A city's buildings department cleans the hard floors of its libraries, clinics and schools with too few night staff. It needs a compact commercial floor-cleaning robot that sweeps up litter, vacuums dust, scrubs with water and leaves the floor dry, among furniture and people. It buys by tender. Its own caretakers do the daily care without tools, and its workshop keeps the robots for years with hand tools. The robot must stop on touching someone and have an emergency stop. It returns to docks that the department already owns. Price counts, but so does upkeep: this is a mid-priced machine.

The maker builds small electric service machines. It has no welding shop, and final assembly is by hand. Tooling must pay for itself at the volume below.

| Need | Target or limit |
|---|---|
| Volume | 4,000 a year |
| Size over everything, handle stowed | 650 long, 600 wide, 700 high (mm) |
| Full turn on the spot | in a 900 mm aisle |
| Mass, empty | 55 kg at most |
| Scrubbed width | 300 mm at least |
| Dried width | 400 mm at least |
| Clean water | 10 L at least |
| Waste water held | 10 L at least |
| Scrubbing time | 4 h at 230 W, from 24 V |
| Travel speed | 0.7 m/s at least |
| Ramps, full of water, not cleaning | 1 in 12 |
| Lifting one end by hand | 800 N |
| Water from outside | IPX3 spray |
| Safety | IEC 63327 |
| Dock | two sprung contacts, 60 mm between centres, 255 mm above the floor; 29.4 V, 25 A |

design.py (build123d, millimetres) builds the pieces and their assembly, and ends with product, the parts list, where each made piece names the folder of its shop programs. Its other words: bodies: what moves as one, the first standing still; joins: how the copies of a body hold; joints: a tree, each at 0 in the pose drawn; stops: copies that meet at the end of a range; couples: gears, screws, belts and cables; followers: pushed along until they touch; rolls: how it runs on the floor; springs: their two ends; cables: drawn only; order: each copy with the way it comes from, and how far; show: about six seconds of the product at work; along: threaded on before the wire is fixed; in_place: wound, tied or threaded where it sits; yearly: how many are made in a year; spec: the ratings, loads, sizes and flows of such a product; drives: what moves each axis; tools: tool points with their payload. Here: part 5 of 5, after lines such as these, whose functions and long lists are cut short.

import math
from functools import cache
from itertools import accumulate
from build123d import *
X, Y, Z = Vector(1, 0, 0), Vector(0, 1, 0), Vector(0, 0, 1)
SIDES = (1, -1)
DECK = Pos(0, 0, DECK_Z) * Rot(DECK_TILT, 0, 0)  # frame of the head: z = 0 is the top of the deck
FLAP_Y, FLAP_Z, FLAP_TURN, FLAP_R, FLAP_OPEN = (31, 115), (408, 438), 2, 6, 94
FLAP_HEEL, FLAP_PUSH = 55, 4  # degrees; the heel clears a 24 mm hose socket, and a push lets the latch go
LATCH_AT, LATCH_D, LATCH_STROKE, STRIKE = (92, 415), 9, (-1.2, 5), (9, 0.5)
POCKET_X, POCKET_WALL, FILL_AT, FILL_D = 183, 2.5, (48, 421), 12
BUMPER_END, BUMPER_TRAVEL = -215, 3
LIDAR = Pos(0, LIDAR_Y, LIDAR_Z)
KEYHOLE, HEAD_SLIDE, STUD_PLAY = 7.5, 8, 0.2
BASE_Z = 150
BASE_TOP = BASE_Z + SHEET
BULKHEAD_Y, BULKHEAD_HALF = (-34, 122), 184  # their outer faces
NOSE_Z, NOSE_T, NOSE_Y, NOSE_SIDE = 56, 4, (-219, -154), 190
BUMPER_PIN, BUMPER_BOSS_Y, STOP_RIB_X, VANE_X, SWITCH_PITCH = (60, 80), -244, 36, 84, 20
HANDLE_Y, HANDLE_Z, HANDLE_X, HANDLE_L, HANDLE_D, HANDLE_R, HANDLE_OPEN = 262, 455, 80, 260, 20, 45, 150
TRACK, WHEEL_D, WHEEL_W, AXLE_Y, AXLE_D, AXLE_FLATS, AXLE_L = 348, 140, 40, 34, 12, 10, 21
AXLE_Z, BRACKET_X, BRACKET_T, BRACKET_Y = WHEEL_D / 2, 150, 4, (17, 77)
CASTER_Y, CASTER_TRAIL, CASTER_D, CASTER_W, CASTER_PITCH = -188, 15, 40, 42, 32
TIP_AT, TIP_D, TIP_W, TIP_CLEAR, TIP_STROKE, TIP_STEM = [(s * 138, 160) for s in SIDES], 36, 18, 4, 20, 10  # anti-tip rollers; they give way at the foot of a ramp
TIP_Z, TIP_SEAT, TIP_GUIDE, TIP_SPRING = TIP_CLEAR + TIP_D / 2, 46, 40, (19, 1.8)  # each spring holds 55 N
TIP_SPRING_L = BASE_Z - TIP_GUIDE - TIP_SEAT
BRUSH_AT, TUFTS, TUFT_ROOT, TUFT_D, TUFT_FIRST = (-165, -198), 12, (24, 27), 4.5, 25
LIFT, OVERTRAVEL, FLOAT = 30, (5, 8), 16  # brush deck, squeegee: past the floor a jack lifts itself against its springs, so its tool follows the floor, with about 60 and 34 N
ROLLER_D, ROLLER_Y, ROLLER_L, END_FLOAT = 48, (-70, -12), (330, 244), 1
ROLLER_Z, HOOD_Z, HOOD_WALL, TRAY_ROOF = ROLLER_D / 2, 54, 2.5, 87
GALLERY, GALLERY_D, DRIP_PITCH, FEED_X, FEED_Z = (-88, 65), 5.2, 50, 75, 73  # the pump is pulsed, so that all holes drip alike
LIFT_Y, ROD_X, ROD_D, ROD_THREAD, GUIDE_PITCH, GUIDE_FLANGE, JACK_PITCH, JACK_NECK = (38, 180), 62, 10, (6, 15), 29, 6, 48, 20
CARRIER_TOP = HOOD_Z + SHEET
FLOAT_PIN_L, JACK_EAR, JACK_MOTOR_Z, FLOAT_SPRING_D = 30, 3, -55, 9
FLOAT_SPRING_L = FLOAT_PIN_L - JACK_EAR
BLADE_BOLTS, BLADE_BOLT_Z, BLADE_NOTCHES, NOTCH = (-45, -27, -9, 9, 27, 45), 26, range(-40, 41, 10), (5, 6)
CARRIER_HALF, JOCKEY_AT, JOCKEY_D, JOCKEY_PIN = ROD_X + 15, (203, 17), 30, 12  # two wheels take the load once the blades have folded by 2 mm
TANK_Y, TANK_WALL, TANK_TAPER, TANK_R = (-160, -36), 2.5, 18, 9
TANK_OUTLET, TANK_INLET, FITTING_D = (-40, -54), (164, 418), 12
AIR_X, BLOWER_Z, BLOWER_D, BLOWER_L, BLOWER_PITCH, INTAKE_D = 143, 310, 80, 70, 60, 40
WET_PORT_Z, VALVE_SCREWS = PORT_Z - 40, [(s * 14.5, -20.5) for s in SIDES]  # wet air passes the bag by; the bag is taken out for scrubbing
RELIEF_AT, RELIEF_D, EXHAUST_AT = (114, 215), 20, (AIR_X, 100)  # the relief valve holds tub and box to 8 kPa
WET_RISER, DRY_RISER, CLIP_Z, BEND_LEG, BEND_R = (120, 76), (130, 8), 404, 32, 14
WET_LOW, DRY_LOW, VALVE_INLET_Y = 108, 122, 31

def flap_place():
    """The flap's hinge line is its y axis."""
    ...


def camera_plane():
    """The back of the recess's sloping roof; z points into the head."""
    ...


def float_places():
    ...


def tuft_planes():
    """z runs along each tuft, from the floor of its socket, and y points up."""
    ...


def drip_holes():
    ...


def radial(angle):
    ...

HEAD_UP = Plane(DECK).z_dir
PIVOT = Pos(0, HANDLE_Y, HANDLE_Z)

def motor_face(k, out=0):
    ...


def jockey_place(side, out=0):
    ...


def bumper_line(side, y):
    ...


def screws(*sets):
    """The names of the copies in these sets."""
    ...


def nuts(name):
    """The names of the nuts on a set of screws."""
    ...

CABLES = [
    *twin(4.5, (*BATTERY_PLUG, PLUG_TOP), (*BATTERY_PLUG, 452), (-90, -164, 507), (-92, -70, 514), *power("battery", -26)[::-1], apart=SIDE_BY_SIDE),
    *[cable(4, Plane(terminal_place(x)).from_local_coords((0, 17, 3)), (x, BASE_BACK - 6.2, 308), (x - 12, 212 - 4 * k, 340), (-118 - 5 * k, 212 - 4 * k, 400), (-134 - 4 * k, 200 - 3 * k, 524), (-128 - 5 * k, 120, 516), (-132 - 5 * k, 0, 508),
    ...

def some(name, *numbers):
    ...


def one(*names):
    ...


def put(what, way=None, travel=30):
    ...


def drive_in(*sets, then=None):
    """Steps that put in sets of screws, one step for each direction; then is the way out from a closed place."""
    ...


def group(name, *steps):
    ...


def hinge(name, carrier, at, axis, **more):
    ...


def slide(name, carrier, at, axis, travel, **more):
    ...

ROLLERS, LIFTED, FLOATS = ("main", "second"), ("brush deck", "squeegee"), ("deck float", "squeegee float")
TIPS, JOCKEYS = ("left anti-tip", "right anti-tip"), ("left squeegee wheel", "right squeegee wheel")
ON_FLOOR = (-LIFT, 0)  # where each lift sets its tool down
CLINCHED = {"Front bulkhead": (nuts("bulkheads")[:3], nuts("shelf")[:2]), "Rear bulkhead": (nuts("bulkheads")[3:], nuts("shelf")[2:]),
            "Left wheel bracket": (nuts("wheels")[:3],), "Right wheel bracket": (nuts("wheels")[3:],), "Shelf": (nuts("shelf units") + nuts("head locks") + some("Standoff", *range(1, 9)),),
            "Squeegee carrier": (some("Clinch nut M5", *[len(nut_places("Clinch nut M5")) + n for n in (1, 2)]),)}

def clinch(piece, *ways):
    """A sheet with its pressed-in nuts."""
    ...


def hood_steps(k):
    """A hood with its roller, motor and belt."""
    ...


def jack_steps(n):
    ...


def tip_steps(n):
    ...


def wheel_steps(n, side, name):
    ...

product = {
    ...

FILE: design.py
    "bodies": {
        "frame": one("Base plate"),
        "left wheel": ["Wheel-1"],
        "right wheel": ["Wheel-2"],
        "caster": one("Caster fork"),
        "caster wheels": one("Caster wheels"),
        **{name: [f"Anti-tip fork-{k + 1}", f"Anti-tip spring-{k + 1}", f"Rod washer-{k + 5}"] + screws(f"tip stem {k}") for k, name in enumerate(TIPS)},
        **{f"{name} roller": [f"Anti-tip roller-{n}"] for n, name in enumerate(TIPS, 1)},
        **{name: [f"Squeegee wheel-{n}"] for n, name in enumerate(JOCKEYS, 1)},
        "side brush": one("Brush shaft", "Brush hub") + some("Tuft", *range(1, TUFTS + 1)) + screws("brush hub"),
        **{name: [f"Jack-{n}"] for n, name in enumerate(FLOATS, 1)},
        "brush deck": one("Deck carrier", "Main hood", "Second hood", "Main drive plate", "Main idler plate", "Second drive plate", "Second idler plate", "Debris tray", "Scoop lip", "Front lip", "Suction spigot", "Feed barb", "Elbow", "Jack ram")
        + some("Linear bearing", 1, 2) + some("Bearing outer", 1, 2, 3, 4) + some("Roller motor", 1, 2) + some("Belt", 1, 2) + some("Belt cover", 1, 2) + some("Gallery plug", 1, 2) + some("Thumb screw", 1, 2, 3)
        + screws("hoods", "jack 0", "guides 0", "plates 0", "plates 1", "motor 0", "motor 1", "cover 0", "cover 1"),
        **{f"{name} roller": [f"{name.title()} roller-1"] + [f"{piece}-{k + 1}" for piece in ("Drive plug", "Idler plug", "Drive pin", "Roller pulley")] + some("Bearing inner", 2 * k + 1, 2 * k + 2) + screws(f"roller pulley {k}") for k, name in enumerate(ROLLERS)},
        **{f"{name} motor": [f"Roller motor rotor-{k + 1}", f"Motor pulley-{k + 1}"] + screws(f"motor pulley {k}") for k, name in enumerate(ROLLERS)},
        "squeegee": one("Squeegee carrier", "Squeegee frame", "Front blade", "Rear blade", "Front clamp", "Rear clamp") + ["Elbow-2", "Jack ram-2"] + some("Linear bearing", 3, 4) + some("Squeegee screw", 1, 2) + some("Wheel pin", 1, 2)
        + some("Lock nut M5", 9, 10) + CLINCHED["Squeegee carrier"][0] + nuts("blades") + screws("blades", "jack 1", "guides 1"),
        "bumper": one("Bumper", "Middle window") + some("Side window", 1, 2) + some("Insert", 1, 2) + some("Bumper pin", 1, 2),
        "handle": one("Handle") + some("Handle plug", 1, 2) + some("Pivot washer", 1, 2, 3, 4),
        "flap": one("Flap", "Latch strike") + some("Flap pin", 1, 2),
        "latch": one("Latch plunger"),
        "lidar": one("Lidar head"),
        "blower": one("Blower rotor"),
    },

    "joins": [
        *[[a, b, "glue"] for a, b in (
            ("Top deck-1", "Top cover-1"), ("Screen-1", "Top cover-1"), ("Camera recess-1", "Shoulder-1"), ("Camera-1", "Camera recess-1"), ("Lamp bar-1", "Camera recess-1"), ("Lamp LEDs-1", "Camera recess-1"),
            ("Light strip-1", "Left panel-1"), ("Light strip-2", "Right door-1"), ("Status LEDs-1", "Light strip-1"), ("Status LEDs-2", "Light strip-2"),
            ("Middle window-1", "Bumper-1"), ("Side window-1", "Bumper-1"), ("Side window-2", "Bumper-1"),
            ("Dock receiver-1", "Rear shell-1"), ("Handle sensor-1", "Rear shell-1"), ("Handle buffer-1", "Rear shell-1"), ("Lid gasket-1", "Waste lid-1"), ("Suction spigot-1", "Main hood-1"),
            ("Level sensor-1", "Front bulkhead-1"), ("Box seal-1", "Dust box-1"), ("Hatch seal-1", "Bag hatch-1"), ("Door contact-1", "Rear bulkhead-1"), ("Door contact-2", "Right door-1"),
            ("Latch strike-1", "Flap-1"), ("Float shut-off-1", "Waste lid-1"),
            *[(clip, "Base plate-1") for clip in some("Cable clip", 1, 2, 3)])],
        ["Hatch seal-1", "Rear bulkhead-1", "magnet"],
        *[[f"Magnet-{n + 1}", f"{cover}-1", "glue"] for n, cover in enumerate(["Right door"] * 3 + ["Left skirt"] * 3 + ["Right skirt"] * 3)],
        *[[f"Magnet-{n + 1}", f"{steel}-1", "magnet"] for n, steel in enumerate(["Base plate"] * 2 + ["Rear bulkhead"] + ["Nose bracket", "Base plate", "Base plate"] * 2)],
        *[[tuft, "Brush hub-1", "press"] for tuft in some("Tuft", *range(1, TUFTS + 1))],
        *[[nut, f"{sheet}-1", "press"] for sheet, sets in CLINCHED.items() for each in sets for nut in each],
        *[[stud, "Base plate-1", "press"] for stud in some("Stud", 1, 2, 3, 4)],
        *[[insert, "Bumper-1", "press"] for insert in some("Insert", 1, 2)],  # their knurls are melted in
        *[[f"{a}-{n}", b.format(n), "press"] for n in (1, 2) for a, b in (
            ("Port grommet", "Waste lid-1"), ("Grommet", "Base plate-1"), ("Tank fitting", "Clean tank-1"), ("Gallery plug", "Main hood-1"), ("Bumper bush", "Nose bracket-1"),
            ("Flap pin", "Flap-1"), ("Handle plug", "Handle-1"), ("Stop pin", "Clevis-{}"), ("Drive pin", "Drive plug-{}"))],
        *[join for k, name in enumerate(ROLLERS) for b, end in ((2 * k + 1, "drive"), (2 * k + 2, "idler")) for join in (
            [f"Bearing outer-{b}", f"{name.title()} {end} plate-1", "glue"], [f"{end.title()} plug-{k + 1}", f"Bearing inner-{b}", "press"])],
        *[[a, b, "press"] for a, b in (("Elbow-1", "Suction spigot-1"), ("Elbow-2", "Squeegee frame-1"), ("Dry hose-1", "Air valve-1"), ("Bag pipe-1", "Air valve-1"), ("Dust bag-1", "Bag pipe-1"), ("Wet hose-1", "Hose clip-1"),
                                       ("Hose bend-1", "Wet hose-1"), ("Hose bend-2", "Wet hose-1"), ("Hose bend-3", "Dry hose-1"), ("Exhaust hose-1", "Blower-1"), ("Relief valve-1", "Rear bulkhead-1"),
                                       ("Overflow pipe-1", "Clean tank-1"), ("Level probe-1", "Clean tank-1"), ("Filter-1", "Blower-1"), ("Scoop lip-1", "Main hood-1"), ("Front lip-1", "Main hood-1"))],
        ["Debris tray-1", "Main drive plate-1", "snap"],
        ["Latch body-1", "Left panel-1", "snap"],
        *[[a, b, "rests"] for a, b in (("Clean tank-1", "Base plate-1"), ("Waste tub-1", "Base plate-1"), ("Lid gasket-1", "Waste tub-1"))],
    ],
    "joints": [
        *[hinge(f"{name} wheel", "frame", (s * TRACK / 2, AXLE_Y, AXLE_Z), X) for name, s in (("left", 1), ("right", -1))],
        hinge("caster", "frame", (0, CASTER_Y, NOSE_Z - 8), Z),
        hinge("caster wheels", "caster", (0, CASTER_Y - CASTER_TRAIL, CASTER_D / 2), X),
        *[slide(name, "frame", (*at, BASE_Z - TIP_GUIDE / 2), Z, [0, TIP_STROKE]) for name, at in zip(TIPS, TIP_AT)],
        *[hinge(f"{name} roller", name, (*at, TIP_Z), X) for name, at in zip(TIPS, TIP_AT)],
        hinge("side brush", "frame", (*BRUSH_AT, NOSE_Z), Z),
        *[slide(FLOATS[k], "frame", (0, y, BASE_Z - FLOAT_PIN_L), Z, [0, FLOAT], after={LIFTED[k]: ON_FLOOR[k] - OVERTRAVEL[k]}) for k, y in enumerate(LIFT_Y)],
        *[slide(LIFTED[k], FLOATS[k], (0, y, CARRIER_TOP - ON_FLOOR[k]), Z, [ON_FLOOR[k] - OVERTRAVEL[k], ON_FLOOR[k] + LIFT]) for k, y in enumerate(LIFT_Y)],
        *[hinge(f"{name} roller", "brush deck", (0, ROLLER_Y[k], ROLLER_Z + LIFT), X) for k, name in enumerate(ROLLERS)],
        *[hinge(f"{name} motor", "brush deck", motor_face(k).position, X) for k, name in enumerate(ROLLERS)],
        *[hinge(name, "squeegee", jockey_place(s, JOCKEY_PIN / 2).position, X) for name, s in zip(JOCKEYS, SIDES)],
        slide("bumper", "frame", (0, NOSE_Y[0], BUMPER_PIN[1]), Y, [0, BUMPER_TRAVEL]),
        hinge("handle", "frame", PIVOT.position, X, range=[0, HANDLE_OPEN], holds_by=["Disc spring-1", "Pivot washer-1"]),
        hinge("flap", "frame", flap_place().position, -Plane(flap_place()).y_dir, range=[-FLAP_PUSH, FLAP_OPEN], holds_by=["Latch plunger-1", "Latch strike-1"]),
        slide("latch", "frame", (POCKET_X + 6, *LATCH_AT), X, list(LATCH_STROKE)),
        hinge("lidar", "frame", LIDAR.position, Z),
        hinge("blower", "frame", (AIR_X, BULKHEAD_Y[1] - 40, BLOWER_Z), Y),
    ],
    "stops": [{"joint": joint, "at": at, "between": list(between)} for joint, at, *between in (
        ("deck float", 0, "Jack-1", "Float pin-1"), ("deck float", FLOAT, "Jack-1", "Base plate-1"),
        ("squeegee float", 0, "Jack-2", "Float pin-3"), ("squeegee float", FLOAT, "Jack-2", "Base plate-1"),
        ("brush deck", -LIFT - OVERTRAVEL[0], "Deck carrier-1", "Rod spacer-1"), ("brush deck", 0, "Deck carrier-1", "Jack-1"),
        ("squeegee", -OVERTRAVEL[1], "Squeegee carrier-1", "Rod washer-3"), ("squeegee", LIFT, "Squeegee carrier-1", "Jack-2"),
        ("bumper", 0, "Bumper pin-1", "Nose bracket-1"), ("bumper", BUMPER_TRAVEL, "Bumper-1", "Nose bracket-1"),
        ("handle", 0, "Handle-1", "Handle buffer-1"), ("handle", HANDLE_OPEN, "Handle-1", "Stop pin-1"),
        *[stop for k, name in enumerate(TIPS) for stop in ((name, 0, f"Rod washer-{k + 5}", "Base plate-1"), (name, TIP_STROKE, f"Anti-tip fork-{k + 1}", f"Anti-tip guide-{k + 1}"))],
        ("latch", LATCH_STROKE[0], "Latch plunger-1", "Latch body-1"), ("flap", FLAP_OPEN, "Flap-1", "Left panel-1"))],
    "followers": [{"joint": "latch", "between": ["Latch plunger-1", "Latch strike-1"], "toward": 1}],
    "couples": [{"follows": f"{name} motor", "drive": f"{name} roller", "between": [f"Motor pulley-{k + 1}", f"Roller pulley-{k + 1}"], "belt": f"Belt-{k + 1}"} for k, name in enumerate(ROLLERS)],
    "springs": [{"copy": f"Bumper spring-{n}", "from": ["bumper", list(bumper_line(s, BUMPER_BOSS_Y).position)], "to": ["frame", list(bumper_line(s, NOSE_Y[0] - 1).position)]} for n, s in enumerate(SIDES, 1)]
    + [{"copy": f"Float spring-{k + 1}", "from": ["frame", [*at, BASE_Z]], "to": [FLOATS[k // 2], [*at, BASE_Z - FLOAT_SPRING_L]]} for k, at in enumerate(float_places())]
    + [{"copy": f"Anti-tip spring-{k + 1}", "from": [TIPS[k], [*at, TIP_SEAT]], "to": ["frame", [*at, TIP_SEAT + TIP_SPRING_L]]} for k, at in enumerate(TIP_AT)],
    "drives": [
        *[{"joint": f"{name} wheel", "by": [f"Wheel stator-{n}", f"Wheel-{n}"], "rated": 5, "peak": 13, "speed": 655, "brake": True} for n, name in ((1, "left"), (2, "right"))],  # 0.8 m/s
        {"joint": "side brush", "by": one("Brush gearmotor", "Brush shaft"), "rated": 0.5, "peak": 1.2, "speed": 900},
        *[{"joint": f"{name} roller", "by": [f"Roller motor-{k + 1}", f"Roller motor rotor-{k + 1}"], "rated": 0.68, "peak": 1.8, "speed": 4800} for k, name in enumerate(ROLLERS)],
        *[{"joint": name, "by": [f"Jack-{k + 1}", f"Jack ram-{k + 1}"], "rated": 200, "peak": 300, "speed": 10} for k, name in enumerate(LIFTED)],
        {"joint": "lidar", "by": one("Lidar base", "Lidar head"), "rated": 0.003, "peak": 0.01, "speed": 3600},
        {"joint": "blower", "by": one("Blower", "Blower rotor"), "rated": 0.03, "peak": 0.06, "speed": 240000},
    ],
    "tools": [{"on": "Clean tank-1", "at": [0, sum(TANK_Y) / 2 + 20, 330], "payload_kg": 11.5}],
    "rolls": {"along": [0, -1, 0], "wheels": [["left wheel", "Wheel-1"], ["right wheel", "Wheel-2"], ["caster wheels", "Caster wheels-1"]]},
    "cables": CABLES,
    "order": [
        put(one("Base plate")), put(some("Stud", 1, 2, 3, 4) + some("Grommet", 1, 2), Z, 16), put(some("Cable clip", 1, 2, 3), -Z),
        wheel_steps(1, 1, "left"), wheel_steps(2, -1, "right"), put(["@left wheel"], -Z, 160), put(["@right wheel"], -Z, 160), *drive_in("wheels"),
        put(some("Rod pad", 1, 2, 3, 4), -Z), put(some("Guide rod", 1, 2, 3, 4), -Z), put(some("Rod pad", 5, 6, 7, 8), Z), *drive_in("rods"),
        *jack_steps(1), *jack_steps(2), put(one("Pump", "Water valve"), -Z), *drive_in("hung units", then=-Z * 120),
        *tip_steps(1), *tip_steps(2), *drive_in("tip guides"), put(one("Squeegee guard"), Y, 160), *drive_in("guard"),
        put(one("Battery"), Z), *drive_in("battery"),
        group("front", put(one("Front shell")), *drive_in("shell top")), put(["@front"], -Y, 230), *drive_in("shell foot", then=-Z * 150), put(one("Battery yoke"), Z, 40), *drive_in("yoke"),
        group("bumper", put(one("Bumper")), put(some("Insert", 1, 2), Y, 15), put(one("Middle window") + some("Side window", 1, 2), -Y, 40)),
        group("nose", put(one("Nose bracket")), put(one("Caster plate", "Caster fork", "Caster wheels"), -Z), put(nuts("caster")[:2], -X, 20), put(nuts("caster")[2:], X, 20), *drive_in("caster"),
              put(one("Brush gearmotor", "Brush shaft"), Z, 60), put(one("Edge lidar"), Z, 50), *drive_in("brush motor", "edge lidar"),
              put(some("Obstacle lidar", 1, 2, 3) + some("Bumper switch", 1, 2) + some("Bumper bush", 1, 2), -Y), *drive_in("scanners", "switches"),
              put(some("Bumper spring", 1, 2), -Y), put(["@bumper"], -Y, 70), put(some("Bumper pin", 1, 2), Y, 110)),
        put(["@nose"], -Z, 160), put(some("Lock nut M5", 5, 6, 7, 8), -Z, 12),
        {"put": one("Clean tank"), "path": [[0, 0, 8], [0, 140, 0], [0, 0, 350]]},
        put(["Tank fitting-1"], -Z), put(["Tank fitting-2"], Y), put(one("Overflow pipe"), -Z, 350), put(one("Level probe"), Z, 350),
        group("box", put(one("Dust box")), put(one("Box seal"), -Y)), group("hatch", put(one("Bag hatch")), put(one("Hatch seal"), Y)),
        group("dry side", *clinch("Rear bulkhead", Z, -HEAD_UP), put(one("Door contact"), -X), put(one("Air valve", "Relief valve"), -Y), put(one("Blower", "Blower rotor"), -Y), *drive_in("air"),
              put(one("Filter", "Bag pipe"), Y), put(one("Dust bag"), -X), put(["@box"], Y, 90), *drive_in("dust box"), {"put": ["@hatch"], "path": [[0, -15, 0], [-300, 0, 0]]}, put(one("Exhaust hose"), -Z)),
        group("wet side", *clinch("Front bulkhead", Z, -HEAD_UP), put(one("Level sensor", "Hose clip"), Y), *drive_in("clip")),
        {"put": ["@wet side"], "path": [[0, 18, 0], [0, 0, 350]]}, put(["@dry side"], Z, 350), *drive_in("bulkheads"),
        *[{"put": one(name), "in_place": "threaded"} for name in ("Wet hose", "Dry hose")], put(["Hose bend-1"], Z, 100), put(some("Hose bend", 2, 3), -Z, 40),
        group("electronics", *clinch("Shelf", -HEAD_UP), put(one("Control board", "Power board", "Computer", "Wheel driver", "Speaker"), HEAD_UP), *drive_in("boards", "shelf units")),
        put(["@electronics"], Z, 90), *drive_in("shelf"), *[put([f"Back post-{n}"], X * s, 130) for n, s in enumerate(SIDES, 1)], *drive_in("posts"),
        *hood_steps(0), *hood_steps(1),
        group("brush deck", put(one("Deck carrier")), put(["@hood 2"], -Z, 90), put(["@hood 1"], -Y, 80), *drive_in("hoods"),
              put(one("Suction spigot", "Feed barb"), Z), put(["Elbow-1"], Z), put(one("Debris tray"), X, 360)),
        group("squeegee", put(one("Squeegee frame")), put(one("Front blade"), -Y), put(one("Rear blade"), Y), put(one("Front clamp"), -Y), put(one("Rear clamp"), Y), *drive_in("blades"),
              *[put([nut], -radial(a), 12) for nut, a in zip(nuts("blades"), BLADE_BOLTS)], put(["Elbow-2"], Z)),
        group("squeegee lift", *clinch("Squeegee carrier", Z), *[step for n, s in enumerate(SIDES, 1) for step in (
            put([f"Squeegee wheel-{n}"], X * s), put([f"Wheel pin-{n}"], X * s), put([f"Lock nut M5-{n + 8}"], -X * s, 12))]),
        put(some("Linear bearing", 1, 2, 3, 4), -Z, 110), put(["@brush deck"], -Z, 150), put(["@squeegee lift"], -Z, 150), *drive_in("guides 0", "guides 1"),
        put(some("Rod spacer", 1, 2), -Z), put(some("Rod washer", 1, 2, 3, 4), -Z), *drive_in("rod ends", "jack 0", "jack 1"), put(["@squeegee"], -Z, 150), put(some("Squeegee screw", 1, 2), -Z),
        group("back", put(one("Rear shell")), put(some("Charging plate", 1, 2) + one("Handle buffer"), Y), *drive_in("contacts"), put(some("Contact nut", 1, 2) + some("Contact sleeve", 1, 2) + one("Dock receiver", "Handle sensor"), -Y, 15),
              put(some("Ring terminal", 1, 2), -Y, 10), put(some("Contact washer", 1, 2), -Y, 10), put(some("Contact nut", 3, 4), -Y, 10)),
        put(["@back"], Y, 150), *drive_in("back"), put(some("Clevis sleeve", 1, 2, 3, 4), Y), put(some("Clevis", 1, 2), Y), *drive_in("clevises"), put(["Stop pin-1"], -X, 34), put(["Stop pin-2"], X, 34),
        group("handle", put(one("Handle")), put(some("Handle plug", 1, 2), Z, 10), put(some("Pivot washer", 1, 3), X, 10), put(some("Pivot washer", 2, 4), -X, 10)),
        put(["@handle"], Y), put(some("Disc spring", 1, 2, 3, 4), Y, 20), put(["Pivot pin-1"], -X, 39), put(["Pivot pin-2"], X, 39), put(some("Pivot clip", 1, 2), -Z, 12),
        group("deck", put(one("Top deck")), put(one("Lidar base", "Lidar head"), Z), *drive_in("lidar"), put(some("Mode button", 1, 2), HEAD_UP), put(some("Mode nut", 1, 2), -HEAD_UP)),
        group("eye", put(one("Camera recess")), put(one("Lamp LEDs", "Lamp bar"), HEAD_UP, 10), put(one("Camera"), Plane(DECK * Location(camera_plane())).z_dir)),
        group("head", put(one("Top cover")), put(["@deck"], HEAD_UP, 45), put(one("Screen"), HEAD_UP), put(one("Stop button", "Power button"), HEAD_UP, 45), put(one("Stop nut", "Power nut"), -HEAD_UP, 40),
              put(one("Lidar cage"), Z, 60), *drive_in("cage"), put(one("Shoulder"), -HEAD_UP, 90), *drive_in("brow"), put(["@eye"], Plane(DECK).y_dir, 40), *drive_in("head")),
        {"put": ["@head"], "path": [list(Plane(DECK).y_dir * -HEAD_SLIDE), list(HEAD_UP * 130)]}, *drive_in("head locks", then=HEAD_UP * 60),
        group("flap", put(one("Flap")), put(one("Latch strike"), -X, 10)),
        group("left side", put(one("Left panel")), put(one("Fill coupling"), X), put(one("Fill nut"), -X), put(one("Latch body", "Latch plunger"), X, 40), put(["@flap"], X),
              *[put([f"Flap pin-{n}"], Plane(flap_place()).y_dir * s, 9) for n, s in enumerate(SIDES, 1)], put(["Light strip-1"], X), put(["Status LEDs-1"], -X)),
        put(["@left side"], X, 70), *drive_in("panel"),
        group("waste tank", put(one("Waste lid")), put(one("Lid gasket", "Float shut-off"), -Z), put(some("Port grommet", 1, 2), X, 10), put(one("Waste tub"), -Z, 60)), put(["@waste tank"], -X, 320),
        group("door", put(one("Right door")), put(["Light strip-2"], -X), put(["Status LEDs-2", "Door contact-2"] + some("Magnet", 1, 2, 3), X)), put(["@door"], -X, 50),
        group("left skirt", put(one("Left skirt")), put(some("Magnet", 4, 5, 6), -X)), put(["@left skirt"], X, 60),
        group("right skirt", put(one("Right skirt")), put(some("Magnet", 7, 8, 9), X)), put(["@right skirt"], -X, 60),
        group("side brush", put(one("Brush hub")), *[put([f"Tuft-{n}"], plane.z_dir, 15) for n, plane in enumerate(tuft_planes(), 1)]), put(["@side brush"], -Z, 60), *drive_in("brush hub"),
    ],
    "show": [
        {"light": True, "seconds": 0.3},
        {"move": {"brush deck": -LIFT, "side brush": 180, "main roller": 360, "second roller": -360, "lidar": 360}, "seconds": 1},
        {"move": {"brush deck": -LIFT - OVERTRAVEL[0], "deck float": OVERTRAVEL[0], "squeegee": -OVERTRAVEL[1], "squeegee float": OVERTRAVEL[1], "side brush": 270, "main roller": 540, "second roller": -540, "lidar": 540}, "seconds": 0.4},
        {"move": {"roll": 500, "side brush": 1440, "main roller": 3600, "second roller": -3600, "lidar": 2160, "blower": 7200}, "seconds": 3, "steady": True},
        {"move": {"bumper": BUMPER_TRAVEL, "brush deck": 0, "deck float": 0, "squeegee": LIFT, "squeegee float": 0, "lidar": 2520}, "seconds": 1},
        {"move": {"bumper": 0, "handle": HANDLE_OPEN, "flap": FLAP_OPEN}, "seconds": 1},
    ],
    "spec": {"size": [None, None, 617], "grams": 48000, "volts": 24, "watts": 230, "run_hours": 4, "ip": 3, "flows": [
        {"of": "water", "bar": 0.1, "in": [TANK_INLET[0], TANK_Y[1] + 10, TANK_INLET[1]], "out": [*TANK_OUTLET, BASE_TOP - 10], "bore": 2},
        {"of": "water", "bar": 1, "in": [FEED_X, GALLERY[0], FEED_Z + LIFT + 11], "out": list(Vector(drip_holes()[0]) + Z * (LIFT - 4)), "bore": 1},
        {"of": "air", "in": [WET_RISER[0], WET_RISER[1] + BEND_LEG - 4, WET_LOW], "out": [AIR_X, BULKHEAD_Y[1] - 2, WET_PORT_Z], "bore": 18},
        {"of": "air", "in": [AIR_X, BULKHEAD_Y[1], BLOWER_Z], "out": [*EXHAUST_AT, BASE_Z], "bore": 10}]},
}
